**Hand-over: pistol-grip air hammer for vehicle repair shops**

I visited a distributor who supplies body and exhaust shops. Their fitters cut sheet metal, shear rivets, drive out pins and now and then chip brick. They want a hand-held air hammer that can be used for hours. They would take 20,000 a year.

**It must fit**
- Shop air at 6.3 bar, through a hose coupling with a G1/4 male stud 12 mm long. The tool is oiled daily through the inlet.
- Chisels with a hexagon shank of the 10 mm (0.401 in) size, 32 mm long behind the collar. Their guide may be no wider than 10.3 mm across flats, or the chisels rattle.

**It must do**
- At least 4.5 J a blow and 2,500 blows a minute.
- Work inside wheel arches: at most 210 mm along the line of the chisel, from the chisel's opening to the back of the body. Whatever holds the chisel in isn't counted, and the handle may reach further back.
- Weigh at most 1.9 kg without chisel and hose.
- Need no more than 25 N on the trigger.
- Pass no more than 400 N peak to the handle when the user pushes with 100 N.
- Take a 500 N lean without metal hitting metal inside, and a 10 N·m twist when a jammed chisel is worked loose.
- Blow its spent air away from the user's hand.
- Let the chisel be changed by hand, yet keep it in if someone fires the tool off the work.

**Cost:** 50 euros to make, packed.

**Our side:** we are a metalworking shop that makes air tools. We can't drill long, slender holes, and our heat treatment only hardens steel. Anything else of that sort has to be bought in.

## Design

## How much piston fits in 210 mm

I expect a little under half of the air's work to reach the chisel, so 4.5 J needs about 11 J from the air. A 19 mm bore has 284 mm², which gives 179 N at 6.3 bar. Over 62 mm to the chisel that is at most 11.1 J.

The length adds up from the nose:

- 28 mm to the tip of the piston at its front stop
- 55 mm of piston and 66 mm of full stroke
- 14 mm of valve and a 4 mm sleeve wall
- 19.5 mm for a damper and a 3.5 mm end wall

That makes 190 mm.

## Choices weighed

| Question | Option | Result |
|---|---|---|
| Bore | 16 mm | 127 N, so 87 mm to the chisel for 11.1 J; the tool grows to about 215 mm |
| | **19 mm** | 190 mm |
| Handle force | barrel fixed to the handle | estimated peak of 650 N or more |
| | line air behind the 38 mm sleeve | 0.63 × 1,134 = 714 N, four times the piston's 179 N; it pins the barrel forward |
| | **spring, then rubber** | estimated peak of 330 N |
| Throttle | poppet lifted by a 45° cone | the full closing force of 32 N plus 4 N of trigger spring, before friction; over 25 N |
| | **valve that tilts on its seat** | about 20 N |
| Return air | holes drilled along the barrel wall | 3.5 mm by over 100 mm, 30 diameters deep; we can't drill them |
| | **flats on a liner** | milled from outside |
| Housing | milled from solid | a block of nearly 2 kg for one part; too dear |
| | cast iron | adds roughly 0.5 kg; about 2.2 kg in all |
| | **cast aluminium** | 1.7 kg in all |

## Making the piston reverse itself

A loose acetal disc, 18 mm across, moves 0.7 mm between a valve case and a lid. On its rear seat it lets air in behind the piston. On its front seat it sends air forward along the liner's two flats, into a gallery ahead of the piston.

The flats are 21.6 mm apart in a 25 mm bore, so each leaves a 14 mm² passage. The piston covers and uncovers ports in the liner, and the pressure change throws the disc across. Each face of the disc has its own narrow feed, so the side that opens to exhaust loses pressure.

The piston is 18.97 mm in diameter, 0.03 mm under the bore, and seals by that fit and its oil, which the air carries in from the inlet. Without a chisel, its conical shoulder lands in a matching cone in the barrel.

Liner flange, case and lid are clamped between the barrel and an inner sleeve by an M33 × 1.5 thread. Their ground faces seal, and two dowels only align them.

## Keeping the blow out of the hand

Barrel, valve and sleeve slide 5 mm as one unit in the housing. The spring starts at 38 N and adds 9.5 N/mm. After 2.5 mm a 90 Shore A rubber tube joins in. I estimate 510 N before metal meets.

Wear rings and seals sit in the housing, so only the ground sleeve rubs on them. The sleeve's feed holes sweep from 27 to 36 mm behind the housing's front shoulder, inside a groove from 24 to 40 mm, so the air stays open over the whole travel.

A key ring passes the chisel's twist from barrel to housing. At 10 N·m each key carries 290 N on 4.2 mm², or 69 MPa. Each housing slot carries 247 N on 7 mm², or 35 MPa. The ring also stops the sleeve's forward travel, against a second rubber tube in the cover.

## A trigger light enough for hours of use

Line pressure and the throttle spring close the valve with about 32 N. This acts 6.3 mm from the edge on which the valve tips, and the trigger pin pushes with a lever of 17.7 mm, so it needs 32 × 6.3 / 17.7 = 11 N. The trigger spring adds 4 to 7 N, and air behind the pin up to 10 N as the pressure on the valve falls away. The button stops on the housing after 5 mm, so a hard squeeze doesn't load the valve.

## Chisel and spent air

A hardened bushing with a hexagon hole guides the shank. A retainer of 3 mm wire winds onto a thread on the nose, and its front loop latches ahead of the chisel's collar. The user pushes the loop aside to change chisels. A screwed cap would hold better, but adds a turned part and must come off at every change.

Spent air leaves the barrel under the cover and blows forward through the gap round the barrel.

## Pieces at 20,000 a year

| Pieces | Material | Process and what it asks |
|---|---|---|
| Housing | A356 | gravity die cast, machined, powder coated; parted on the middle plane, slides for bore and trigger |
| Exhaust cover | A380 | die cast along its axis, bored, threaded, coated; ribs along the pull |
| Barrel, liner, nose bushing, inner sleeve | 42CrMo4 | turned and ground; the first three hardened; reliefs and lead-ins |
| Piston, valve case and lid, trigger pin, throttle valve | 16MnCr5 | turned, case hardened; working faces of the first four ground |
| Key ring | sintered steel | pressed and hardened; two levels, straight walls |
| Valve disc | acetal | moulded; one thickness |
| Trigger button | PA6-GF30 | moulded; cored from behind |
| Grip | NBR | pressed round a core that leaves at the wide foot |
| Both buffers | NBR | sawn from extruded tube; plain section |
| Trigger bushing, throttle seat | brass | turned |
| Inlet bushing | 11SMnPb30 | turned from hexagon bar, zinc plated |
| Retainer, three springs | spring steel | coiled |

O-rings, PTFE wear rings and slotted spring pins are bought. The foundry heat treats the housing to T6 and impregnates it. Stress relief of springs and retainer is also bought in.

## Order of assembly

1. Press the throttle seat into the handle and pull on the grip.
2. Fit the trigger group and drive its cross pin. Add the throttle valve, its spring and the inlet.
3. Put wear rings and seals into the housing.
4. Press the bushing into the barrel. Add liner, liner pin, key ring, O-ring, piston and valve stack, and screw on the sleeve with its buffer.
5. Put in the damping spring, slide the barrel unit home, then add the front buffer and the cover.
6. Wind on the retainer.

Thread locker holds sleeve, cover and inlet.

## Check against the brief

| Target | Verdict |
|---|---|
| G1/4, 12 mm stud | met: 14 mm of thread |
| 32 mm shank | met: struck 4 mm before the piston's own stop |
| Guide at most 10.3 mm | to be tested: broached to 10.32 mm; pressing in should close it by about 0.02 mm, with nothing to spare, so the broach must be smaller by its tolerance |
| 4.5 J, 2,500 a minute | to be tested: estimates run from 4.2 to 5.7 J and 2,700 to 2,950 a minute, so the energy may fall short; the stroke must then grow into the 20 mm of length left |
| 210 mm | met: 190 mm; the handle's foot and inlet reach about 26 mm further back |
| 1.9 kg | met: 1.7 kg |
| Trigger 25 N | to be tested: about 20 N |
| 400 N peak at the handle | to be tested: estimated 330 N |
| Use for hours | not shown: the handle's vibration, and the daily hours it permits, have to be worked out and then measured |
| 500 N lean | to be tested: estimated 510 N before contact, with almost nothing to spare, and rubber varies in hardness; the buffer needs a thicker wall, and the handle force a new estimate |
| 10 N·m twist | met: 69 MPa at the keys, where hardened sintered steel bears over 300 MPa, and 35 MPa at the slots, where A356-T6 yields near 200 MPa |
| Spent air away from the hand | met: it leaves forward |
| Chisel changed by hand | to be tested: it needs no tool, but the force to push the loop aside, or to unscrew a beehive spring, isn't worked out |
| Chisel kept in off the work | **missed**: the one-sided latch takes an estimated 2.7 J, and an idle blow brings 3 to 4 J |
| 50 euros | not costed, for want of suppliers' quotes and our machining times; served by the cast housing, pressed key ring, sawn buffers and bought seals and pins |

I chose the simple latch for its price and quick change, but it can let a chisel fly at someone, and a warning won't stop that. Before release, a beehive spring that closes all round the chisel must take its place, proved by firing off the work to hold more than the 4 J of an idle blow. Like the cap it has to come off at every change, but it adds no turned part. The model still has the simple latch, not this spring, whose sizes have to be worked out first. At this coil's diameter 3 mm wire bears about 300 N, so taking up 4 J would stretch it by 2 × 4,000 / 300 = 27 mm and leave only 5 mm of the 32 mm shank in the nose. It needs thicker wire, and a thread on the nose to suit. Its front opening must be smaller than the chisels' collars, yet the blades have to pass through it. I need both widths from the distributor, as a blade wider than its collar won't go through. Two more weak spots remain. Below a push of about 80 N the sleeve taps its front stop and the damper helps little; a softer damping spring with less preload has to be worked out, and the buffer must then take more of the 500 N lean. And I estimate 330 L/min of air while running, which a small compressor won't sustain; I have to ask the distributor what the shops' compressors deliver.

design.py (build123d, millimetres) builds the pieces and their assembly, and ends with product, the parts list, where each made piece names the folder of its shop programs. Its other words: bodies: what moves as one, the first standing still; joins: how the copies of a body hold; joints: a tree, each at 0 in the pose drawn; holds_by: the pair that keeps a setting, or hand, or load; flexible: thin and springy; stops: copies that meet at the end of a range; followers: pushed along until they touch; springs: their two ends; order: each copy with the way it comes from, and how far; show: about six seconds of the product at work; stands: false if it is held, hung or bolted down; bends: pressed aside as the other moves; yearly: how many are made in a year; spec: the ratings, loads, sizes and flows of such a product; lead: screwed in along its way. Part 1 of 2:

FILE: design.py
"""Pistol-grip air hammer with a damped barrel and a spring chisel retainer."""
from functools import cache
from math import cos, pi, radians, sin, tan

from build123d import *


# x runs back from the shoulder behind the housing's spigot. Round pieces are built along z, which points back, or up the handle.
AXIS_Z = 122.55
RAKE, RAKE_X, FOOT = 20, 36, -118.5  # the handle, where its axis meets the barrel's, and its foot
AIR_RAKE = 23  # the air bore rises square from the foot
HANDLE = Pos(RAKE_X, 0, 0) * Rot(0, -RAKE, 0)
AIR = HANDLE * Pos(0, 0, FOOT) * Rot(0, RAKE - AIR_RAKE, 0)
PRESS, SLIP, SNUG = 0.04, 0.06, 0.02  # fits, on the diameter
LEAD, LEAD_L = 0.8, 0.7  # 30 degree lead-in for an O-ring: on the diameter, and its length
SEAL_W = 2  # groove for a cord of 1.5
MIDDLE = -6  # widest line of handle and grip

# Housing
TUBE_D, TUBE_REAR_D, TUBE_L, TUBE_EDGE = 48.5, 45, 61, 4
DOME, BORE_D, BORE_L = 3, 38.4, 58
SPIGOT_THREAD, PITCH, SPIGOT_L, SPIGOT_NECK_D, RELIEF = 45, 1.5, 14, 43, 3  # M45x1.5
LUG_SLOT_W, LUG_SLOT_L = 8, 4  # for the key ring
# Seals and wear rings lie in the housing, so that only the ground steel sleeve rubs on them
SEAL_ROOT_D, SLEEVE_SEAL_X, RING_ROOT_D, RING_W, WEAR_RING_X = 40.65, (9.5, 44.5), 41.1, 5.8, (2.5, 47.5)
FEED_GROOVE_X, FEED_GROOVE_W = 24, 16
SPRING_SEAT_D, SPRING_SEAT_L = 23.5, 2.5
VENT_D, VENT_DROP = 3, 15
BADGE_X, BADGE_Z, BADGE_L, BADGE_H, BADGE_DEPTH = 32, 3, 29, 17, 0.4
NECK_R = 1.5
HANDLE_ROWS = [  # height, front, back, half width
    (-12, -24, 20, 11.5), (-20, -24, 17.8, 11.5), (-28, -24, 15, 11.7), (-36, -24, 12.3, 11.8), (-46, -24, 10.8, 12), (-60, -24, 10.8, 12.2),
    (-75, -24.1, 11.3, 12.3), (-90, -24.2, 12, 12.4), (-105, -24.3, 12.8, 12.6), (-122.5, -24.6, 13.4, 13.1)]
BOSS_X, BOSS_W, BOSS_LEAN, ROUND_DROP = 17, 21, 4, 3.5
POCKET_W, POCKET_TOP, POCKET_X = 15.2, 13, 23
TRIGGER_DROP = 39
TRIGGER_MOUTH, TRIGGER_MOUTH_L, TRIGGER_BORE, TRIGGER_BORE_L, STEM_ROOM_D, STEM_ROOM_L = 14, 6.2, 13, 21, 12.8, 31
CROSS_PIN_D, CROSS_PIN_L, CROSS_PIN_X, CROSS_PIN_DROP = 3, 20, 25.5, 31.75
FEED_D, FEED_L, SEAT_D, SEAT_Z, SEAT_L, AIR_BORE = 10.5, 102, 13, 62, 5, 14  # heights above the foot
PORT_THREAD, PORT_L, PORT_DRILL_L, PORT_SEAL_D, PORT_SEAL_L = 18, 29.5, 33, 18.2, 13  # M18x1.5

# Grip
GRIP_ROWS = [  # height, front, back, half width
    (-32, -27, 16.5, 14.5), (-36, -27, 15, 14.6), (-40, -27, 14, 14.7), (-44, -27, 13.4, 14.8), (-48, -27, 13.2, 14.9), (-52, -27, 13.2, 15),
    (-56, -27, 13.3, 15), (-60, -27.5, 13.4, 15), (-64, -29, 13.6, 15), (-68, -27.9, 13.8, 15), (-72, -27.1, 14, 15), (-76, -27, 14.2, 15),
    (-80, -27.7, 14.4, 15), (-84, -29, 14.7, 15), (-88, -27.7, 15, 15), (-92, -26.9, 15.2, 15), (-96, -26.7, 15.4, 15), (-100, -26.6, 15.5, 15),
    (-104, -29, 15.6, 15.1), (-108, -34.3, 15.6, 15.3), (-112, -34.9, 15.6, 15.4), (-116, -33.8, 15.6, 15.4)]
GRIP_TOP = [(-40, -50), (-19, -47.8), (-5, -42.8), (20, -37)]
GRIP_BOTTOM = [(-40, -115.5), (20, -109.5)]
PANEL = [(-40, -57), (-25, -57.2), (-11.5, -49), (-9, -95.5), (-23, -99), (-40, -99.3)]
PANEL_R, LINE_W, LINE_DEPTH = 4, 0.8, 0.7
PADS, PAD_PITCH, PAD_L, PAD_AT, PAD_LEAN = 7, 6.8, 5.4, (16, -72.3), 2.5
LABEL_AT, LABEL_L, LABEL_H, LABEL_LEAN = (-2, -104.5), 27, 6.5, 6
GRIP_STRETCH = 0.6  # a side, onto the handle

# Exhaust cover
COVER_L, COVER_MOUTH_D, COVER_INSIDE_D = 68, 39.6, 37.8
COVER_OUTLINE = [(42.5, 0), (46.6, 19), (49.2, 38), (50.3, 53), (51, COVER_L)]  # diameter, distance from the front
RIBS, RIB_L, RIB_ROOT_D, RIB_GAPS, RIB_DRAFT = 72, 34, 49.6, (0.3, 0.75), 0.6
COVER_THREAD_L, COVER_POCKET_D, COVER_POCKET_L = 16, SPIGOT_THREAD - PITCH, 26

# Barrel
NOSE_X, BARREL_L, BARREL_D = -126, 145, 36
NOSE_D, NOSE_L, NOSE_ROOT_D, SHOULDER_Z, SHOULDER_D, TAPER_Z, TAPER_R = 28.8, 19.5, 27, 23, 32.5, 44, 127
BARREL_THREAD, BARREL_THREAD_L, BARREL_NECK_D = 33, 9.5, 30.8  # M33x1.5
PILOT_Z = -NOSE_X - SPIGOT_L - 0.5  # from here back the barrel fits the inner sleeve
NOSE_FLAT = 1.25
THROAT_D, THROAT_Z, GALLERY_D, GALLERY_Z = 13, 34, 24.5, 39
SPANNER_AF, SPANNER_Z, SPANNER_W = 32, 88, 18  # flats under the cover
KEYWAY_W, KEYWAY_AF, KEYWAY_Z = 5, 33.1, 102
CYLINDER_D, LINER_D, LINER_FLATS, LINER_RELIEF_D, BARREL_MOUTH_D = 19, 25, 21.6, 24.4, 28
LINER_Z, FLANGE_L, FLANGE_DOWEL_L = GALLERY_Z + 0.5, 4, 2.6  # the flange is clamped between barrel and valve
LINER_L = BARREL_L + FLANGE_L - LINER_Z
LINER_PIN_D, LINER_PIN_L, LINER_PIN_Z, LINER_DIMPLE_R = 3, 5, 125, 11.1  # keeps the ports in line
EXHAUST_D, EXHAUST_OUT_D, EXHAUST_Z = 6, 7, (73, 93)
BUSHING_D, BUSHING_L, SOCKET_AF = 16, 24, 10.3  # socket for the 10 mm (0.401 in) hexagon chisel shank, 32 long

# Piston and cycling valve
PISTON_D, PISTON_L, STRIKER_D, STRIKER_L, STRIKER_R, PISTON_LAND_D, PISTON_CONE_L = CYLINDER_D - 0.03, 55, 11, 6, 2, 17.5, 2
STROKE = BARREL_L + FLANGE_L - THROAT_Z - PISTON_L + STRIKER_L
VALVE_D, CASE_L, LID_L, VALVE_PORT_D, VALVE_SEAT_D = 31.2, 8, 6, 7, 9
HOLE_CIRCLE, RETURN_D, DOWEL_D, DOWEL_HOLE, DOWEL_L = 24.5, 3.5, 2, 2.2, 14
DOWEL_CIRCLE = (CYLINDER_D + VALVE_D) / 2  # midway across the liner's flange, 1.5 diameters from bore and rim
DISC_D, DISC_T, DISC_LIFT, CHAMBER_D, CHAMBER_L = 18, 2, 0.7, 18.2, 5.5
LID_GROOVE_D, LID_GROOVE_L, LID_SLOT_L = 18.6, 1.5, 3
# Each face of the disc has its own narrow feed: the side that blows to exhaust loses pressure and draws the disc shut
FEED_ANGLE, CASE_FEED_D, CASE_FEED_Z, LID_FEED_W, LID_FEED_L = 45, 2, 3.9, 3, 1.25
START_HOLE_D, START_HOLE_R = 1, 7  # bleeds air behind a piston that has come to rest at the exhaust ports

# Inner sleeve and damper
SLEEVE_D, SLEEVE_WALL, SLEEVE_MOUTH_D, SLEEVE_LEAD_L, RECOIL = 38, 4, 33.1, 1.5, 5
VALVE_X = NOSE_X + BARREL_L + FLANGE_L
SLEEVE_L, SLEEVE_DEPTH = SPIGOT_L + BORE_L - RECOIL, SPIGOT_L + VALVE_X + CASE_L + LID_L
SLEEVE_THREAD_Z, FEED_ROOM_D, FEED_ROOM_Z, FLOOR_RELIEF_D, FLOOR_RELIEF_L = 24, 33.4, 34, 10, 0.3
WAIST_D, WAIST_Z, FEED_HOLE_D, FEED_HOLE_Z, FEED_HOLES = 37, (39, 47), 4, 43, 4  # the waist keeps the holes' edges off the seal
PIN_CIRCLE, PIN_HOLE_D, PIN_HOLE_L, PIN_HOLES = 31, 4, 7, 4  # for a face pin spanner
DAMPER_X = SLEEVE_DEPTH + SLEEVE_WALL - SPIGOT_L
DAMPER_L = BORE_L + SPRING_SEAT_L - DAMPER_X
BUFFER_D, BUFFER_WALL, BUFFER_SEAT_D, BUFFER_SEAT_L, BUFFER_GAP = 16, 4.5, 15.5, 2, 2.5
BUFFER_L = BUFFER_SEAT_L + DAMPER_L - BUFFER_GAP

# Key ring and front buffer
# The ring's keys run in the barrel and its lugs in the housing; the sleeve lands on it, and it gives way against the buffer
KEY_RING_D, KEY_RING_BORE, KEY_RING_L, KEY_PLAY, LUG_INSIDE_D, LUG_L = 43, 36.3, 4, 0.15, 39.4, 3.8
FRONT_BUFFER_WALL, FRONT_BUFFER_SQUEEZE = 2.5, 0.4
FRONT_BUFFER_L = COVER_POCKET_L - SPIGOT_L - KEY_RING_L + FRONT_BUFFER_SQUEEZE

# Trigger
BUTTON_W, BUTTON_TOP, BUTTON_BACK_X, BUTTON_WALL = 14, 10, 18, 2
DISH_X, DISH_R, CROWN = 11.3, 50, 1.8
TRAVEL = POCKET_X - BUTTON_BACK_X
HUB_D, HUB_BORE, HUB_X, PIN_X, PIN_TIP_D = 7.6, 3.97, 21, 14.5, 4  # the tip of the pin is knurled
GUIDE_L, GUIDE_BORE, GUIDE_CUP_D, GUIDE_CUP_L, GUIDE_COLLAR_L, GUIDE_SEAL_Z, GUIDE_SEAL_D = 19.5, 4.5, 8.2, 8, 6, 9.5, 10.6
PIN_D, PIN_SEAL_X, PIN_SEAL_D, PIN_SEAL_W, PIN_HEAD_D, PIN_HEAD_L = GUIDE_BORE - SLIP, 33, 2.8, 1.3, 7, 1.2
LOCK_W, LOCK_D = CROSS_PIN_D + 0.1, 2 * (TRIGGER_DROP - CROSS_PIN_DROP) - CROSS_PIN_D - 0.2  # groove for the cross pin
LOCK_Z = CROSS_PIN_X - POCKET_X - LOCK_W / 2

# Throttle and inlet
# The trigger pin pushes the stem's tip back, and the valve tips open about the front edge of its head
SEAT_BORE, SEAT_CONE_L, SEAT_FLARE_L = 6.5, 1.4, 1
HEAD_D, HEAD_L, TAIL_D, TAIL_L, TILT = 12.6, 1.5, 7.4, 2.5, 14.3
STEM_D, STEM_L, STEM_NECK_D, STEM_NECK_L, STEM_LIP_D, STEM_LIP_L = 3, 18, 5, 1.6, 6, 0.4
INLET_AF, INLET_HEX_L, INLET_L, INLET_SHANK_D, INLET_NECK_D, INLET_BORE, INLET_CUP_D, INLET_CUP_L = 20, 8, 35, PORT_SEAL_D - 0.1, 15.7, 7, 10, 2
INLET_NECK_Z = INLET_HEX_L + PORT_SEAL_L - RELIEF  # the O-ring's groove lies beyond the hose thread
HOSE_THREAD, HOSE_PITCH, HOSE_DRILL, HOSE_L, HOSE_DRILL_L = 13.16, 1.337, 11.8, 14, 16.5  # G1/4 to ISO 228, for a stud of 12 to ISO 1179

# Springs: wire, outside diameter, active coils, free length, fitted length
# They and the retainer are stress relieved after coiling, which their processes leave out
DAMPING_SPRING = (2.2, 22.5, 3, 23.5, DAMPER_L)
TRIGGER_SPRING = (0.5, 7, 4, 16.5, POCKET_X + GUIDE_CUP_L - HUB_X)
THROTTLE_SPRING = (0.8, 9.5, 12, 43, SEAT_Z - HEAD_L - (INLET_L - INLET_HEX_L - INLET_CUP_L))

# Retainer: the latch presses on the chisel's body, ahead of its collar. Each leg of the wire: straight length, turn about the wire, bend, radius
WIRE_D, COIL_PITCH, COIL_TURNS = 3, 3.35, 7.625
COIL_GRIP = 30  # degrees that the free coil is wound tighter than it sits on the nose
COIL_R = (NOSE_ROOT_D + WIRE_D) / 2
COIL_END_Z, COIL_END_ANGLE = 15.5, -76  # rear end of the coil on the barrel
REAR_HOOK = [(0, 180, 72, 3.5), (11.5, 90, 180, 3.5), (10.5, 0, 0, 0)]
LATCH = [(2.5, 70, 180, 3.5), (3.5, -110, 36, 15), (1, 0, 127, 7.5), (6.5, 180, 39, 3.5), (13.5, 90, 180, 3.5), (12.5, 0, 0, 0)]

BOTTOM = (Align.CENTER, Align.CENTER, Align.MIN)
POINT = 0.3  # length of a drill's point, in diameters


def section(*corners):
    """Half section of a round piece, from (diameter, z) corners."""
    return Face(Wire.make_polygon([(d / 2, 0, z) for d, z in corners]))


def band(inside, outside, z, width):
    """Half section of a ring or a groove."""
    return section((inside, z), (outside, z), (outside, z + width), (inside, z + width))


@cache
def oval_body(rows, less=0.0, fullness=2.7):
    """A smooth body through oval sections along the handle."""
    wires = []
    for z, front, back, half in rows:
        points = []
        for k in range(20):
            c, s = cos(pi * (k + 0.5) / 10), sin(pi * (k + 0.5) / 10)
            reach = (abs(c) ** fullness + abs(s) ** fullness) ** (-1 / fullness)
            points.append((MIDDLE + c * reach * ((back - MIDDLE if c > 0 else MIDDLE - front) - less), s * reach * (half - less), z))
        wires.append(Wire([Edge.make_spline(points, periodic=True, parameters=list(range(21)))]))
    return Solid.make_loft(wires)


def u_outline(x, width, top):
    """The outline of button, pocket and boss about the trigger's axis: square on top, round below."""
    r = width / 2
    corners = [(x, r, -ROUND_DROP), (x, r, top), (x, -r, top), (x, -r, -ROUND_DROP)]
    arc = Edge.make_three_point_arc(corners[3], (x, 0, -ROUND_DROP - r), corners[0])
    outline = Face(Wire([*Wire.make_polygon(corners, close=False).edges(), arc]))
    return outline.fillet_2d(1.5, outline.vertices().group_by(Axis.Z)[-1])


def tube(less=0.0):
    with BuildPart() as part:
        with BuildSketch() as half:
            with BuildLine():
                Polyline((TUBE_L + DOME, 0), (0, 0), (0, TUBE_D / 2 - less), (TUBE_L, TUBE_REAR_D / 2 - less))
                TangentArc((TUBE_L + DOME, 0), (TUBE_L, TUBE_REAR_D / 2 - less), tangent=(0, 1))
            make_face()
            fillet(half.vertices().sort_by_distance((TUBE_L, TUBE_REAR_D / 2))[0], TUBE_EDGE)
        revolve(axis=Axis.X)
    return part.part


def trigger_pocket(length):
    return Pos(0, 0, -TRIGGER_DROP) * Solid.extrude_taper(u_outline(POCKET_X, POCKET_W, POCKET_TOP), (-length, 0, 0), -2)


@cache
def housing_outside():
    with BuildPart() as boss:
        extrude(u_outline(BOSS_X - 2, BOSS_W, TRIGGER_DROP - 17), 24, dir=(1, 0, 0))
        with Locations(Pos(BOSS_X, 0, 0) * Rot(0, -BOSS_LEAN, 0) * Pos(100, 0, 0)):
            Cylinder(100, 80, rotation=(0, 0, 90), mode=Mode.INTERSECT)  # crowned, for draft
        fillet(boss.faces().sort_by(Axis.X)[0].edges(), 0.8)
    with BuildPart() as badges:
        for side in (1, -1):
            with BuildSketch(Plane.XZ.offset(side * 18)):
                with Locations((BADGE_X, BADGE_Z)):
                    RectangleRounded(BADGE_L, BADGE_H, 2)
            extrude(amount=side * 8, taper=-3)
        add(tube(BADGE_DEPTH), mode=Mode.SUBTRACT)
    with BuildPart() as part:
        add(tube())
        add(badges.part, mode=Mode.SUBTRACT)
        add(Pos(0, 0, -TRIGGER_DROP) * boss.part)
        add(HANDLE * oval_body(tuple(HANDLE_ROWS)))
        fillet(part.edges().filter_by(GeomType.BSPLINE).filter_by_position(Axis.Z, -TUBE_D / 2 - 1, -TUBE_D / 2 + 7), NECK_R)
    return part.part


def housing_grooves():
    """Diameter, x and width of each groove in the bore, from the front."""
    grooves = [(RING_ROOT_D, x, RING_W) for x in WEAR_RING_X] + [(SEAL_ROOT_D, x, SEAL_W) for x in SLEEVE_SEAL_X]
    return sorted([*grooves, (SEAL_ROOT_D, FEED_GROOVE_X, FEED_GROOVE_W)], key=lambda groove: groove[1])


def make_housing():
    along = Rot(0, 90, 0)
    seat_end, seat_top, core = BORE_L + SPRING_SEAT_L, SEAT_Z + SEAT_L, PORT_THREAD - PITCH
    with BuildPart() as part:
        add(housing_outside())
        split(bisect_by=Plane(AIR))
        revolve(along * section(
            (0, -SPIGOT_L), (SPIGOT_THREAD - 2, -SPIGOT_L), (SPIGOT_THREAD, 1 - SPIGOT_L), (SPIGOT_THREAD, -RELIEF),
            (SPIGOT_NECK_D, -RELIEF), (SPIGOT_NECK_D, 0), (0, 0)), Axis.X)
        revolve(along * section(
            (0, -SPIGOT_L), (BORE_D + LEAD, -SPIGOT_L), (BORE_D, LEAD_L - SPIGOT_L), (BORE_D, BORE_L), (SPRING_SEAT_D, BORE_L),
            (SPRING_SEAT_D, seat_end), (0, seat_end)), Axis.X, mode=Mode.SUBTRACT)
        revolve([along * band(0, *groove) for groove in housing_grooves()], Axis.X, mode=Mode.SUBTRACT)
        with Locations((-SPIGOT_L, 0, 0)):
            Box(2 * LUG_SLOT_L, TUBE_D, LUG_SLOT_W, mode=Mode.SUBTRACT)
        add(trigger_pocket(10), mode=Mode.SUBTRACT)
        trigger_bore = section(
            (0, 0), (TRIGGER_MOUTH, 0), (TRIGGER_MOUTH, TRIGGER_MOUTH_L), (TRIGGER_BORE + LEAD, TRIGGER_MOUTH_L), (TRIGGER_BORE, TRIGGER_MOUTH_L + LEAD_L),
            (TRIGGER_BORE, TRIGGER_BORE_L), (STEM_ROOM_D, TRIGGER_BORE_L), (STEM_ROOM_D, STEM_ROOM_L), (0, STEM_ROOM_L))
        add(Pos(POCKET_X, 0, -TRIGGER_DROP) * along * Solid.revolve(trigger_bore, 360, Axis.Z), mode=Mode.SUBTRACT)
        air_way = section(
            (0, 0), (PORT_SEAL_D + LEAD, 0), (PORT_SEAL_D, LEAD_L), (PORT_SEAL_D, PORT_SEAL_L), (PORT_THREAD, PORT_SEAL_L), (PORT_THREAD, PORT_L),
            (core, PORT_L), (core, PORT_DRILL_L), (AIR_BORE, PORT_DRILL_L), (AIR_BORE, SEAT_Z), (SEAT_D, SEAT_Z), (SEAT_D, seat_top),
            (FEED_D, seat_top), (FEED_D, FEED_L), (0, FEED_L))
        add(AIR * Solid.revolve(air_way, 360, Axis.Z), mode=Mode.SUBTRACT)
        with Locations((CROSS_PIN_X, 0, -CROSS_PIN_DROP)):
            Cylinder(CROSS_PIN_D / 2, 2 * BOSS_W, rotation=(90, 0, 0), mode=Mode.SUBTRACT)
        with Locations((TUBE_L, 0, -VENT_DROP)):
            Cylinder(VENT_D / 2, 10, rotation=(0, 90, 0), mode=Mode.SUBTRACT)
    return part.part


@cache
def grip_outside():
    with BuildPart() as lines:
        with BuildSketch(Plane.XZ) as pattern:
            Polygon(*PANEL, align=None)
            fillet(pattern.vertices().sort_by(Axis.X)[-2:], PANEL_R)
            fillet([pattern.vertices().sort_by_distance(PANEL[k])[0] for k in (1, 4)], 4 * PANEL_R)
            offset(amount=-LINE_W, mode=Mode.SUBTRACT)
            with Locations(Pos(*PAD_AT) * Rot(0, 0, PAD_LEAN)):
                RectangleRounded(17, PADS * PAD_PITCH + 0.4, 2)
                with GridLocations(0, PAD_PITCH, 1, PADS):
                    RectangleRounded(17 - 2 * LINE_W, PAD_L, 1.2, mode=Mode.SUBTRACT)
            with Locations(LABEL_AT):
                SlotOverall(LABEL_L, LABEL_H, rotation=LABEL_LEAN)
        extrude(amount=20, both=True)
        add(oval_body(tuple(GRIP_ROWS), LINE_DEPTH), mode=Mode.SUBTRACT)
    with BuildPart() as part:
        with BuildSketch(Plane.XZ):
            with BuildLine():
                Spline(*GRIP_TOP)
                Polyline(GRIP_TOP[0], *GRIP_BOTTOM, GRIP_TOP[-1])
            make_face()
        extrude(amount=20, both=True)
        add(oval_body(tuple(GRIP_ROWS)), mode=Mode.INTERSECT)
        add(lines.part, mode=Mode.SUBTRACT)
    return part.part


def make_grip():
    with BuildPart() as part:
        add(grip_outside())
        add(oval_body(tuple(HANDLE_ROWS), GRIP_STRETCH), mode=Mode.SUBTRACT)
    return part.part

@cache
def cover_outside():
    with BuildPart() as part:
        with BuildSketch(Plane.XZ) as half:
            with BuildLine():
                curve = Spline([(d / 2, z) for d, z in COVER_OUTLINE])
                Polyline(curve @ 1, (0, COVER_L), (0, 0), curve @ 0)
            make_face()
            fillet(half.vertices().sort_by_distance((COVER_OUTLINE[0][0] / 2, 0))[0], 0.8)
        revolve(axis=Axis.Z)
        ends = [(RIB_ROOT_D / 2, RIB_GAPS[0] / 2, COVER_L), (RIB_ROOT_D / 2 - RIB_L * tan(radians(RIB_DRAFT)), RIB_GAPS[1] / 2, COVER_L - RIB_L)]
        flute = Solid.make_loft([Wire.make_polygon([(r, -w, z), (r, w, z), (r + 1, w + 0.65, z), (r + 1, -w - 0.65, z)]) for r, w, z in ends], ruled=True)
        with PolarLocations(0, RIBS):
            add(flute, mode=Mode.SUBTRACT)
    return part.part

def make_cover():
    floor, thread_z = COVER_L - COVER_POCKET_L, COVER_L - COVER_THREAD_L
    with BuildPart() as part:
        add(cover_outside())
        revolve(section(
            (0, 0), (COVER_MOUTH_D, 0), (COVER_INSIDE_D, floor), (COVER_POCKET_D, floor), (COVER_POCKET_D, thread_z),
            (SPIGOT_THREAD, thread_z), (SPIGOT_THREAD, COVER_L), (0, COVER_L)), Axis.Z, mode=Mode.SUBTRACT)
    return part.part


def key_ring_hole():
    """The outline that the barrel passes through, with its two keys."""
    with BuildSketch() as hole:
        Circle(KEY_RING_BORE / 2)
        with GridLocations(0, KEYWAY_AF + KEY_PLAY + KEYWAY_W, 1, 2):
            Rectangle(KEYWAY_W - KEY_PLAY, KEYWAY_W, mode=Mode.SUBTRACT)
    return hole.sketch


def key_ring_lugs():
    with BuildSketch() as lugs:
        Circle(KEY_RING_D / 2)
        Circle(LUG_INSIDE_D / 2, mode=Mode.SUBTRACT)
        Rectangle(LUG_SLOT_W - KEY_PLAY, 2 * KEY_RING_D, mode=Mode.INTERSECT)
    return lugs.sketch


def make_key_ring():
    with BuildPart() as part:
        Cylinder(KEY_RING_D / 2, KEY_RING_L, align=BOTTOM)
        extrude(key_ring_hole(), KEY_RING_L, mode=Mode.SUBTRACT)
        extrude(key_ring_lugs(), KEY_RING_L + LUG_L)
    return part.part


def nose_groove():
    """One turn of the thread that takes the retainer, starting on +x."""
    outer = NOSE_FLAT / 2 + 0.95
    profile = section((NOSE_ROOT_D, -NOSE_FLAT / 2), (NOSE_ROOT_D + 1.9, -outer), (NOSE_ROOT_D + 1.9, outer), (NOSE_ROOT_D, NOSE_FLAT / 2))
    return Solid.sweep(profile, Edge.make_helix(COIL_PITCH, COIL_PITCH, COIL_R), is_frenet=True)


def make_barrel():
    thread_z, mouth_z = BARREL_L - BARREL_THREAD_L, BARREL_L - (BARREL_MOUTH_D - LINER_D) / 2
    with BuildPart() as part:
        with BuildSketch(Plane.XZ):
            with BuildLine():
                taper = RadiusArc((SHOULDER_D / 2, SHOULDER_Z), (BARREL_D / 2, TAPER_Z), -TAPER_R)
                Polyline(taper @ 1, *[(d / 2, z) for d, z in [
                    (BARREL_D, PILOT_Z), (BARREL_THREAD, PILOT_Z), (BARREL_THREAD, BARREL_L - 1),
                    (BARREL_THREAD - 2, BARREL_L), (0, BARREL_L), (0, 0), (NOSE_D - 3, 0), (NOSE_D, 1.5), (NOSE_D, NOSE_L),
                    (NOSE_ROOT_D - 0.2, NOSE_L), (NOSE_ROOT_D - 0.2, SHOULDER_Z)]], taper @ 0)
            make_face()
        revolve(axis=Axis.Z)
        revolve(band(BARREL_NECK_D, BARREL_D, thread_z - SEAL_W, SEAL_W), Axis.Z, mode=Mode.SUBTRACT)
        with Locations([Pos(0, 0, COIL_END_Z + turn * COIL_PITCH) * Rot(0, 0, COIL_END_ANGLE) for turn in range(-5, 2)]):
            add(nose_groove(), mode=Mode.SUBTRACT)
        revolve(section(
            (0, 0), (BUSHING_D, 0), (BUSHING_D, BUSHING_L), (THROAT_D, BUSHING_L), (THROAT_D, THROAT_Z), (GALLERY_D, THROAT_Z + POINT * (GALLERY_D - THROAT_D)),
            (GALLERY_D, GALLERY_Z), (LINER_D, GALLERY_Z), (LINER_D, mouth_z), (BARREL_MOUTH_D, BARREL_L), (0, BARREL_L)), Axis.Z, mode=Mode.SUBTRACT)
        with Locations((0, 0, SPANNER_Z)), GridLocations(0, SPANNER_AF + BARREL_D, 1, 2):
            Box(BARREL_D, BARREL_D, SPANNER_W, mode=Mode.SUBTRACT)
        for side in (1, -1):
            with BuildSketch(Plane.XZ.offset(side * KEYWAY_AF / 2)):
                with Locations((0, PILOT_Z)):
                    SlotCenterToCenter(2 * (PILOT_Z - KEYWAY_Z), KEYWAY_W, rotation=90)
            extrude(amount=side * KEYWAY_W, mode=Mode.SUBTRACT)
        with Locations([(0, 0, z) for z in EXHAUST_Z]):
            Cylinder(EXHAUST_OUT_D / 2, BARREL_D + 2, rotation=(90, 0, 0), mode=Mode.SUBTRACT)
        with Locations((0, BARREL_D / 2, LINER_PIN_Z)):
            Cylinder(LINER_PIN_D / 2, BARREL_D / 2, rotation=(90, 0, 0), mode=Mode.SUBTRACT)
    return part.part


def make_liner():
    """Two holes in its flange join the flats to the return holes of the valve."""
    d, flange = LINER_D - SNUG, LINER_L - FLANGE_L
    with BuildPart() as part:
        revolve(section(
            (CYLINDER_D, 0), (d - 0.4, 0), (d, 0.8), (d, flange - SEAL_W), (LINER_RELIEF_D, flange - SEAL_W), (LINER_RELIEF_D, flange), (CYLINDER_D, flange)), Axis.Z)
        Box(LINER_FLATS, 2 * LINER_D, LINER_L, align=BOTTOM, mode=Mode.INTERSECT)
        revolve(band(CYLINDER_D, VALVE_D, flange, FLANGE_L), Axis.Z)
        for hole, circle, depth, angle in ((RETURN_D, HOLE_CIRCLE, FLANGE_L + 0.5, 0), (DOWEL_HOLE, DOWEL_CIRCLE, FLANGE_DOWEL_L, 90)):
            with Locations((0, 0, LINER_L - depth)), PolarLocations(circle / 2, 2, start_angle=angle):
                Cylinder(hole / 2, depth, align=BOTTOM, mode=Mode.SUBTRACT)
        with Locations([(0, 0, z - LINER_Z) for z in EXHAUST_Z]):
            Cylinder(EXHAUST_D / 2, LINER_D + 2, rotation=(90, 0, 0), mode=Mode.SUBTRACT)
        with Locations((0, LINER_DIMPLE_R, LINER_PIN_Z - LINER_Z)):
            Cylinder(RETURN_D / 2, LINER_PIN_L, rotation=(-90, 0, 0), align=BOTTOM, mode=Mode.SUBTRACT)
    return part.part


def make_nose_bushing():
    d = BUSHING_D + PRESS
    with BuildPart() as part:
        revolve(section((SOCKET_AF + 3, 0), (d, 0), (d, BUSHING_L - 1.5), (d - 1, BUSHING_L), (SOCKET_AF, BUSHING_L), (SOCKET_AF, 1.5)), Axis.Z)
        with BuildSketch():
            RegularPolygon(SOCKET_AF / 2 + 0.01, 6, major_radius=False)
        extrude(amount=BUSHING_L, mode=Mode.SUBTRACT)
    return part.part


def make_piston():
    """Its shoulder has the cone of the barrel's, which stops it when no chisel does."""
    root, land = (STRIKER_L + POINT * (d - THROAT_D) for d in (STRIKER_D, PISTON_LAND_D))
    with BuildPart() as part:
        revolve(section(
            (0, 0), (STRIKER_D - 1.6, 0), (STRIKER_D, 0.8), (STRIKER_D, root), (PISTON_LAND_D, land),
            (PISTON_D, land + PISTON_CONE_L), (PISTON_D, PISTON_L - 1), (PISTON_D - 2, PISTON_L), (0, PISTON_L)), Axis.Z)
        fillet(part.edges().filter_by(GeomType.CIRCLE).sort_by_distance((0, 0, root))[0], STRIKER_R)
    return part.part


def valve_holes(length, dowel_hole):
    """Two return holes on x, two dowel holes on y."""
    with BuildPart() as part:
        with BuildSketch():
            for d, circle, angle in ((RETURN_D, HOLE_CIRCLE, 0), (dowel_hole, DOWEL_CIRCLE, 90)):
                with PolarLocations(circle / 2, 2, start_angle=angle):
                    Circle(d / 2)
        extrude(amount=length)
    return part.part


def make_valve_case():
    seat, floor = CASE_L - DISC_T - DISC_LIFT, CASE_L - CHAMBER_L
    with BuildPart() as part:
        revolve(section(
            (VALVE_PORT_D, 0), (VALVE_D, 0), (VALVE_D, CASE_L), (CHAMBER_D, CASE_L), (CHAMBER_D, floor),
            (VALVE_SEAT_D, floor), (VALVE_SEAT_D, seat), (VALVE_PORT_D, seat)), Axis.Z)
        with Locations((0, 0, CASE_FEED_Z)), PolarLocations(HOLE_CIRCLE / 2, 2, start_angle=FEED_ANGLE):
            Cylinder(CASE_FEED_D / 2, 8, rotation=(0, 90, 0), mode=Mode.SUBTRACT)
        with Locations((START_HOLE_R, 0, 0)):
            Cylinder(START_HOLE_D / 2, floor, align=BOTTOM, mode=Mode.SUBTRACT)
        add(valve_holes(CASE_L, DOWEL_D), mode=Mode.SUBTRACT)
    return part.part


def make_valve_lid():
    with BuildPart() as part:
        revolve(band(VALVE_PORT_D, VALVE_D, 0, LID_L), Axis.Z)
        revolve(band(VALVE_SEAT_D, LID_GROOVE_D, 0, LID_GROOVE_L), Axis.Z, mode=Mode.SUBTRACT)
        with PolarLocations(HOLE_CIRCLE / 2, 2, start_angle=FEED_ANGLE):
            Box(8, LID_FEED_W, LID_FEED_L, align=BOTTOM, mode=Mode.SUBTRACT)
        with BuildSketch(Plane.XY.offset(LID_L)):
            SlotCenterToCenter(HOLE_CIRCLE, RETURN_D)
        extrude(amount=-LID_SLOT_L, mode=Mode.SUBTRACT)
        add(valve_holes(LID_L, DOWEL_HOLE), mode=Mode.SUBTRACT)
    return part.part


def make_valve_disc():
    with BuildPart() as part:
        Cylinder(DISC_D / 2, DISC_T, align=BOTTOM)
    return part.part


def make_inner_sleeve():
    back, (near, far) = SLEEVE_DEPTH + SLEEVE_WALL, WAIST_Z
    with BuildPart() as part:
        revolve(section(
            (SLEEVE_MOUTH_D + 1, 0), (SLEEVE_D - 0.4, 0), (SLEEVE_D, 0.2), (SLEEVE_D, near - SLEEVE_LEAD_L), (WAIST_D, near), (WAIST_D, far),
            (SLEEVE_D, far + SLEEVE_LEAD_L), (SLEEVE_D, SLEEVE_L - SLEEVE_LEAD_L), (WAIST_D, SLEEVE_L), (SPRING_SEAT_D, SLEEVE_L),
            (SPRING_SEAT_D, back), (BUFFER_SEAT_D, back), (BUFFER_SEAT_D, back - BUFFER_SEAT_L), (0, back - BUFFER_SEAT_L),
            (0, SLEEVE_DEPTH), (FEED_ROOM_D, SLEEVE_DEPTH), (FEED_ROOM_D, FEED_ROOM_Z), (BARREL_THREAD, FEED_ROOM_Z),
            (BARREL_THREAD, SLEEVE_THREAD_Z), (SLEEVE_MOUTH_D, SLEEVE_THREAD_Z), (SLEEVE_MOUTH_D, SLEEVE_LEAD_L)), Axis.Z)
        revolve(band(0, FLOOR_RELIEF_D, SLEEVE_DEPTH, FLOOR_RELIEF_L), Axis.Z, mode=Mode.SUBTRACT)
        with Locations((0, 0, FEED_HOLE_Z)), PolarLocations(FEED_ROOM_D / 2, FEED_HOLES, start_angle=45):
            Cylinder(FEED_HOLE_D / 2, 8, rotation=(0, 90, 0), mode=Mode.SUBTRACT)
        with Locations((0, 0, SLEEVE_L - PIN_HOLE_L)), PolarLocations(PIN_CIRCLE / 2, PIN_HOLES):
            Cylinder(PIN_HOLE_D / 2, PIN_HOLE_L, align=BOTTOM, mode=Mode.SUBTRACT)
    return part.part


def make_buffer(d, wall, length):
    with BuildPart() as part:
        revolve(band(d - 2 * wall, d, 0, length), Axis.Z)
    return part.part


def make_button():
    """Built along x, with the origin on the pin's axis in the back face."""
    def dish(behind):
        with BuildPart() as cutter:
            with BuildSketch():
                with BuildLine():
                    face = SagittaArc((DISH_R + behind + CROWN, -9), (DISH_R + behind + CROWN, 9), CROWN)
                    Polyline(face @ 1, (0, 9), (0, -9), face @ 0)
                make_face()
            revolve(axis=Axis.Y, revolution_arc=180)
        return Pos(DISH_X - BUTTON_BACK_X - DISH_R, 0, -ROUND_DROP) * Rot(0, -90, 0) * cutter.part

    with BuildPart() as hollow:
        extrude(u_outline(0, BUTTON_W - 3, BUTTON_TOP - 1.5), 10, dir=(-1, 0, 0), taper=1)
        add(dish(BUTTON_WALL), mode=Mode.SUBTRACT)
    with BuildPart() as part:
        extrude(u_outline(0, BUTTON_W, BUTTON_TOP), 10, dir=(-1, 0, 0), taper=1)
        add(hollow.part, mode=Mode.SUBTRACT)
        with Locations(Pos(HUB_X - BUTTON_BACK_X, 0, 0) * Rot(0, -90, 0)):
            Cone(HUB_D / 2, HUB_D / 2 + 0.2, 12, align=BOTTOM)
            Cylinder(HUB_BORE / 2, HUB_X - PIN_X + 1, align=BOTTOM, mode=Mode.SUBTRACT)
        add(dish(0), mode=Mode.SUBTRACT)
        fillet(part.faces().sort_by(Axis.X)[0].edges(), 1)
    return part.part


def make_trigger_pin():
    shank, head = HUB_X - PIN_X, POCKET_X + GUIDE_L - PIN_X
    with BuildPart() as part:
        revolve(section(
            (0, 0), (PIN_TIP_D - 0.8, 0), (PIN_TIP_D, 0.4), (PIN_TIP_D, shank), (PIN_D, shank), (PIN_D, head), (PIN_HEAD_D, head),
            (PIN_HEAD_D, head + PIN_HEAD_L), (0, head + PIN_HEAD_L)), Axis.Z)
        revolve(band(PIN_SEAL_D, PIN_HEAD_D, PIN_SEAL_X - PIN_X, PIN_SEAL_W), Axis.Z, mode=Mode.SUBTRACT)
    return part.part


def make_trigger_bushing():
    front, rear = TRIGGER_MOUTH - 0.15, TRIGGER_BORE - SLIP
    with BuildPart() as part:
        revolve(section(
            (GUIDE_CUP_D, 0), (front, 0), (front, GUIDE_COLLAR_L), (rear, GUIDE_COLLAR_L), (rear, GUIDE_L - 0.5), (rear - 1, GUIDE_L),
            (GUIDE_BORE + LEAD, GUIDE_L), (GUIDE_BORE, GUIDE_L - LEAD_L), (GUIDE_BORE, GUIDE_CUP_L), (GUIDE_CUP_D, GUIDE_CUP_L)), Axis.Z)
        revolve(band(LOCK_D, TRIGGER_MOUTH, LOCK_Z, LOCK_W), Axis.Z, mode=Mode.SUBTRACT)
        revolve(band(GUIDE_SEAL_D, TRIGGER_BORE, GUIDE_SEAL_Z, SEAL_W), Axis.Z, mode=Mode.SUBTRACT)
    return part.part


def make_throttle_seat():
    d = SEAT_D + PRESS
    with BuildPart() as part:
        revolve(section(
            (SEAT_BORE + 2 * SEAT_CONE_L, 0), (d, 0), (d, SEAT_L - 0.6), (d - 0.6, SEAT_L), (SEAT_BORE + 2 * SEAT_FLARE_L, SEAT_L),
            (SEAT_BORE, SEAT_L - SEAT_FLARE_L), (SEAT_BORE, SEAT_CONE_L)), Axis.Z)
    return part.part


def make_throttle_valve():
    """The origin lies in the face of the head that carries the O-ring."""
    lip, tip = STEM_NECK_L + STEM_LIP_L, STEM_L - STEM_D / 2
    with BuildPart() as part:
        revolve(section(
            (0, -HEAD_L - TAIL_L), (TAIL_D - 1.6, -HEAD_L - TAIL_L), (TAIL_D, -HEAD_L), (HEAD_D, -HEAD_L), (HEAD_D, 0), (STEM_NECK_D, 0),
            (STEM_NECK_D, STEM_NECK_L), (STEM_LIP_D, STEM_NECK_L), (STEM_LIP_D, lip), (STEM_D, lip + (STEM_LIP_D - STEM_D) / 2), (STEM_D, tip), (0, tip)), Axis.Z)
        with Locations((0, 0, tip)):
            Sphere(STEM_D / 2, arc_size1=0, align=BOTTOM)
    return part.part


def make_inlet():
    with BuildPart() as part:
        with BuildSketch():
            RegularPolygon(INLET_AF / 2, 6, major_radius=False)
        extrude(amount=INLET_L)
        revolve(section(
            (HOSE_THREAD, 0), (INLET_AF - 0.4, 0), (INLET_AF + 3.6, 1.2), (INLET_AF + 3.6, INLET_HEX_L), (INLET_SHANK_D, INLET_HEX_L),
            (INLET_SHANK_D, INLET_NECK_Z), (INLET_NECK_D, INLET_NECK_Z), (INLET_NECK_D, INLET_NECK_Z + RELIEF),
            (PORT_THREAD, INLET_NECK_Z + RELIEF), (PORT_THREAD, INLET_L - 1), (PORT_THREAD - 2, INLET_L),
            (INLET_CUP_D, INLET_L), (INLET_CUP_D, INLET_L - INLET_CUP_L), (INLET_BORE, INLET_L - INLET_CUP_L),
            (INLET_BORE, HOSE_DRILL_L + POINT * (HOSE_DRILL - INLET_BORE)), (HOSE_DRILL, HOSE_DRILL_L), (HOSE_DRILL, HOSE_L), (HOSE_THREAD, HOSE_L)),
            Axis.Z, mode=Mode.INTERSECT)
    return part.part


def bent_wire(legs, at, heading, toward):
    """The centre line of a run of straights and bends."""
    edges = []
    for length, turn, bend, radius in legs:
        if length:
            edges.append(Edge.make_line(at, at + heading * length))
            at += heading * length
        toward = toward.rotate(Axis((0, 0, 0), heading), turn)
        if bend:
            centre, hinge = at + toward * radius, Axis((0, 0, 0), heading.cross(toward))
            edges.append(Edge.make_three_point_arc(*[centre - toward.rotate(hinge, a) * radius for a in (0, bend / 2, bend)]))
            at, heading, toward = edges[-1] @ 1, heading.rotate(hinge, bend), toward.rotate(hinge, bend)
    return edges


def retainer_path():
    """Latch, coil and rear hook; the coil ends on +x at z = 0."""
    coil = Pos(0, 0, -COIL_TURNS * COIL_PITCH) * Rot(0, 0, -COIL_TURNS * 360) * Edge.make_helix(COIL_PITCH, COIL_TURNS * COIL_PITCH, COIL_R)
    ends = []
    for legs, point, way in ((LATCH, coil @ 0, -1), (REAR_HOOK, coil @ 1, 1)):
        inward = Vector(-point.X, -point.Y).normalized()
        ends.append(bent_wire(legs, point, inward.cross(Vector(0, 0, way)), inward))
    return ends[0], coil, ends[1]


def make_retainer():
    latch, coil, hook = retainer_path()
    with BuildPart() as part:
        with BuildSketch(Plane(latch[-1] @ 1, z_dir=latch[-1] % 1)):
            Circle(WIRE_D / 2)
        sweep(path=Wire([*latch, coil, *hook]), transition=Transition.TRANSFORMED)
    return part.part


def make_spring(wire, outer, coils, free, fitted):
    with BuildPart() as part:
        revolve(band(outer - 2 * wire, outer, 0, fitted), Axis.Z)
    return part.part


def make_o_ring(bore, cord):
    with BuildPart() as part:
        Torus((bore + cord) / 2, cord / 2)
    return part.part


def make_wear_ring():
    with BuildPart() as part:
        revolve(band(SLEEVE_D + 0.05, RING_ROOT_D, 0.1, RING_W - 0.2), Axis.Z, 357)
    return part.part

def make_spring_pin(d, length):
    with BuildPart() as part:
        revolve(band(0.6 * d, d, -length / 2, length), Axis.Z, 345)
    return part.part


def on_axis(x, drop=0.0):
    return Pos(x, 0, AXIS_Z - drop) * Rot(0, 90, 0)


def in_air_bore(height):
    return Pos(0, 0, AXIS_Z) * AIR * Pos(0, 0, height)


if __name__ == "__main__":
    sleeve_seal, wear_ring, dowel = make_o_ring(SLEEVE_D, 1.5), make_wear_ring(), make_spring_pin(DOWEL_D, DOWEL_L)

    assembly = Compound(children=[
        Pos(0, 0, AXIS_Z) * make_housing(),  # Housing-1
        Pos(0, 0, AXIS_Z) * HANDLE * make_grip(),  # Grip-1
        on_axis(-COVER_L) * make_cover(),  # Exhaust cover-1
        on_axis(NOSE_X) * make_barrel(),  # Barrel-1
        on_axis(NOSE_X + LINER_Z) * make_liner(),  # Cylinder liner-1
        on_axis(NOSE_X) * make_nose_bushing(),  # Nose bushing-1
        on_axis(NOSE_X + COIL_END_Z) * Rot(0, 0, COIL_END_ANGLE) * make_retainer(),  # Retainer-1
        on_axis(VALVE_X - PISTON_L) * make_piston(),  # Piston-1
        on_axis(VALVE_X) * make_valve_case(),  # Valve case-1
        on_axis(VALVE_X + CASE_L - DISC_T) * make_valve_disc(),  # Valve disc-1
        on_axis(VALVE_X + CASE_L) * make_valve_lid(),  # Valve lid-1
        *[on_axis(VALVE_X - FLANGE_DOWEL_L + 0.4 + DOWEL_L / 2) * Pos(0, y, 0) * dowel for y in (DOWEL_CIRCLE / 2, -DOWEL_CIRCLE / 2)],  # Valve dowel
        on_axis(NOSE_X + LINER_PIN_Z) * Pos(0, LINER_DIMPLE_R + 0.2 + LINER_PIN_L / 2, 0) * Rot(90, 0, 0) * make_spring_pin(LINER_PIN_D, LINER_PIN_L),  # Liner pin-1
        on_axis(NOSE_X + BARREL_L - BARREL_THREAD_L - SEAL_W / 2) * make_o_ring(30.5, 1.5),  # Barrel O-ring-1
        on_axis(-SPIGOT_L) * make_inner_sleeve(),  # Inner sleeve-1
        *[on_axis(x + SEAL_W / 2) * sleeve_seal for x in SLEEVE_SEAL_X],  # Sleeve O-ring
        *[on_axis(x) * wear_ring for x in WEAR_RING_X],  # Wear ring
        on_axis(-SPIGOT_L - KEY_RING_L) * make_key_ring(),  # Key ring-1
        on_axis(-COVER_POCKET_L - FRONT_BUFFER_SQUEEZE / 2) * make_buffer(COVER_POCKET_D, FRONT_BUFFER_WALL, FRONT_BUFFER_L),  # Front buffer-1
        on_axis(DAMPER_X) * make_spring(*DAMPING_SPRING),  # Damping spring-1
        on_axis(DAMPER_X - BUFFER_SEAT_L) * make_buffer(BUFFER_D, BUFFER_WALL, BUFFER_L),  # Buffer-1
        Pos(BUTTON_BACK_X, 0, AXIS_Z - TRIGGER_DROP) * make_button(),  # Trigger button-1
        on_axis(PIN_X, TRIGGER_DROP) * make_trigger_pin(),  # Trigger pin-1
        on_axis(PIN_SEAL_X + PIN_SEAL_W / 2, TRIGGER_DROP) * make_o_ring(PIN_SEAL_D, 1),  # Pin O-ring-1
        on_axis(POCKET_X, TRIGGER_DROP) * make_trigger_bushing(),  # Trigger bushing-1
        on_axis(POCKET_X + GUIDE_SEAL_Z + SEAL_W / 2, TRIGGER_DROP) * make_o_ring(10.5, 1.5),  # Bushing O-ring-1
        on_axis(HUB_X, TRIGGER_DROP) * make_spring(*TRIGGER_SPRING),  # Trigger spring-1
        Pos(CROSS_PIN_X, 0, AXIS_Z - CROSS_PIN_DROP) * Rot(90, 0, 0) * make_spring_pin(CROSS_PIN_D, CROSS_PIN_L),  # Cross pin-1
        in_air_bore(SEAT_Z) * make_throttle_seat(),  # Throttle seat-1
        in_air_bore(SEAT_Z) * make_throttle_valve(),  # Throttle valve-1
        in_air_bore(SEAT_Z + 0.75) * make_o_ring(STEM_NECK_D, 1.5),  # Throttle O-ring-1
        in_air_bore(SEAT_Z - HEAD_L - THROTTLE_SPRING[-1]) * make_spring(*THROTTLE_SPRING),  # Throttle spring-1
        in_air_bore(-INLET_HEX_L) * make_inlet(),  # Inlet bushing-1
        in_air_bore(PORT_SEAL_L - RELIEF / 2) * make_o_ring(15.5, 1.5),  # Inlet O-ring-1
    ])


def at(x, drop=0.0):
    return [x, 0, AXIS_Z - drop]


def air_at(height, back=0.0):
    return list((in_air_bore(height) * Pos(back, 0, 0)).position)


def thread(male, d, pitch, start, end):
    return {"male": male, "d": d, "pitch": pitch, "from": start, "to": end}


def made(folder, material, finish, *threads):
    return {"folder": folder, "material": material, "finish": finish, **({"threads": threads} if threads else {})}


def o_ring(size):
    return {"bought": f"ORING {size}", "material": "rubber NBR", "finish": "black rubber"}


def spring_pin(d, length):
    return {"bought": f"slotted spring pin ISO 8752 {d} x {length}", "material": "spring steel", "finish": "blackened steel"}


CASE_STEEL, TOUGH_STEEL, FREE_STEEL = "case-hardening steel 16MnCr5", "alloy steel 42CrMo4", "free-cutting steel 11SMnPb30"
FRONT, BACK, DOWN = [-1, 0, 0], [1, 0, 0], [sin(radians(AIR_RAKE)), 0, -cos(radians(AIR_RAKE))]
HOSE, EXHAUST = air_at(HOSE_L + 1 - INLET_HEX_L), [NOSE_X + EXHAUST_Z[1], BARREL_D / 2 - 3, AXIS_Z]

product = {
    "name": "Air hammer",
    "yearly": 20000,
    "stands": False,
    "pieces": {
        # The foundry heat treats the housing to T6 and impregnates it, which its process leaves out
        "Housing": made("housing", "aluminium A356", "#2b2c30 paint", thread(True, SPIGOT_THREAD, PITCH, [-SPIGOT_L, 0, 0], [-RELIEF, 0, 0]),
                        thread(False, PORT_THREAD, PITCH, *[list((AIR * Pos(0, 0, z)).position) for z in (PORT_SEAL_L, PORT_L)])),
        "Grip": made("grip", "rubber NBR", "#55575c rubber"),
        "Exhaust cover": made("cover", "aluminium A380", "#2b2c30 paint", thread(False, SPIGOT_THREAD, PITCH, [0, 0, COVER_L], [0, 0, COVER_L - COVER_THREAD_L])),
        "Barrel": made("barrel", TOUGH_STEEL, "blackened steel", thread(True, BARREL_THREAD, PITCH, [0, 0, BARREL_L], [0, 0, BARREL_L - BARREL_THREAD_L])),
        "Cylinder liner": made("liner", TOUGH_STEEL, "steel"),
        "Nose bushing": made("nose_bushing", TOUGH_STEEL, "blackened steel"),
        "Retainer": made("retainer", "spring steel", "blackened steel"),
        "Piston": made("piston", CASE_STEEL, "steel"),
        "Valve case": made("valve_case", CASE_STEEL, "steel"),
        "Valve disc": made("valve_disc", "acetal (POM)", "white plastic"),
        "Valve lid": made("valve_lid", CASE_STEEL, "steel"),
        "Valve dowel": spring_pin(DOWEL_D, DOWEL_L),
        "Liner pin": spring_pin(LINER_PIN_D, LINER_PIN_L),
        "Inner sleeve": made("inner_sleeve", TOUGH_STEEL, "blackened steel", thread(False, BARREL_THREAD, PITCH, [0, 0, SLEEVE_THREAD_Z], [0, 0, FEED_ROOM_Z])),
        "Barrel O-ring": o_ring("30.5x1.5"),
        "Sleeve O-ring": o_ring("38x1.5"),
        "Wear ring": {"bought": "split bronze-filled PTFE guide ring 38 x 41.1 x 5.6", "material": "PTFE", "finish": "brown plastic", "flexible": True},
        "Damping spring": made("damping_spring", "spring steel", "steel"),
        "Buffer": made("buffer", "rubber NBR", "black rubber"),  # 90 Shore A
        "Key ring": made("key_ring", "sintered steel", "steel"),
        "Front buffer": made("front_buffer", "rubber NBR", "black rubber"),
        "Trigger button": made("button", "PA6-GF30", "#3a3b3f plastic"),
        "Trigger pin": made("trigger_pin", CASE_STEEL, "blackened steel"),
        "Pin O-ring": o_ring("2.8x1"),
        "Trigger bushing": made("trigger_bushing", "brass C360", "brass"),
        "Bushing O-ring": o_ring("10.5x1.5"),
        "Trigger spring": made("trigger_spring", "spring steel", "steel"),
        "Cross pin": spring_pin(CROSS_PIN_D, CROSS_PIN_L),
        "Throttle seat": made("throttle_seat", "brass C360", "brass"),
        "Throttle valve": made("throttle_valve", CASE_STEEL, "blackened steel"),
        "Throttle O-ring": o_ring("5x1.5"),
        "Throttle spring": made("throttle_spring", "spring steel", "steel"),
        "Inlet bushing": made("inlet", FREE_STEEL, "zinc steel", thread(True, PORT_THREAD, PITCH, [0, 0, INLET_L], [0, 0, INLET_NECK_Z + RELIEF]),
                              thread(False, HOSE_THREAD, HOSE_PITCH, [0, 0, 0], [0, 0, HOSE_L])),
        "Inlet O-ring": o_ring("15.5x1.5"),
    },
    "bodies": {
        "housing": ["Housing-1"],
        "barrel": ["Barrel-1", "Cylinder liner-1", "Nose bushing-1", "Retainer-1", "Valve case-1", "Valve lid-1", "Valve dowel-1", "Valve dowel-2", "Liner pin-1",
                   "Barrel O-ring-1", "Inner sleeve-1", "Buffer-1"],
        "piston": ["Piston-1"],
        "disc": ["Valve disc-1"],
        "trigger": ["Trigger button-1", "Trigger pin-1", "Pin O-ring-1"],
        "throttle": ["Throttle valve-1", "Throttle O-ring-1"],
    },
    "joins": [
        ["Grip-1", "Housing-1", "press"],  # stretched over the flared foot
        ["Throttle seat-1", "Housing-1", "press"], ["Cross pin-1", "Housing-1", "press"],
        ["Nose bushing-1", "Barrel-1", "press"], ["Liner pin-1", "Barrel-1", "press"],
        ["Valve dowel-1", "Valve case-1", "press"], ["Valve dowel-2", "Valve case-1", "press"],
        ["Buffer-1", "Inner sleeve-1", "press"], ["Trigger button-1", "Trigger pin-1", "press"],
        ["Inner sleeve-1", "Barrel-1", "glue"], ["Exhaust cover-1", "Housing-1", "glue"], ["Inlet bushing-1", "Housing-1", "glue"],  # screwed, with medium thread locker
    ],
    "joints": [
        {"name": "trigger", "type": "slide", "on": "housing", "moves": "trigger", "at": at(POCKET_X + GUIDE_CUP_L, TRIGGER_DROP), "axis": BACK, "range": [0, TRAVEL]},
        {"name": "throttle", "type": "hinge", "on": "housing", "moves": "throttle", "at": air_at(SEAT_Z, -HEAD_D / 2), "axis": [0, 1, 0], "range": [0, TILT]},
        {"name": "recoil", "type": "slide", "on": "housing", "moves": "barrel", "at": at(VALVE_X), "axis": BACK, "range": [0, RECOIL]},
        {"name": "piston", "type": "slide", "on": "barrel", "moves": "piston", "at": at(0), "axis": FRONT, "range": [0, STROKE], "holds_by": "load"},
        {"name": "disc", "type": "slide", "on": "barrel", "moves": "disc", "at": at(VALVE_X + CASE_L - 1), "axis": FRONT, "range": [0, DISC_LIFT], "holds_by": "load"},
    ],
    "stops": [
        {"joint": "trigger", "at": 0, "between": ["Trigger pin-1", "Trigger bushing-1"]},
        {"joint": "trigger", "at": TRAVEL, "between": ["Trigger button-1", "Housing-1"]},
        {"joint": "throttle", "at": 0, "between": ["Throttle valve-1", "Throttle seat-1"]},
        {"joint": "recoil", "at": 0, "between": ["Inner sleeve-1", "Key ring-1"]},  # cushioned by the front buffer
        {"joint": "recoil", "at": RECOIL, "between": ["Inner sleeve-1", "Housing-1"]},  # the buffer holds it off up to the rated push
        {"joint": "piston", "at": 0, "between": ["Piston-1", "Valve case-1"]},  # at work, trapped air turns the piston short of it
        {"joint": "piston", "at": STROKE, "between": ["Piston-1", "Barrel-1"]},  # at work, it strikes the chisel 4 mm sooner
        {"joint": "disc", "at": 0, "between": ["Valve disc-1", "Valve lid-1"]},
        {"joint": "disc", "at": DISC_LIFT, "between": ["Valve disc-1", "Valve case-1"]},
    ],
    "followers": [{"joint": "throttle", "between": ["Throttle valve-1", "Trigger pin-1"], "toward": -1}],
    "bends": [["Buffer-1", "Housing-1"]],
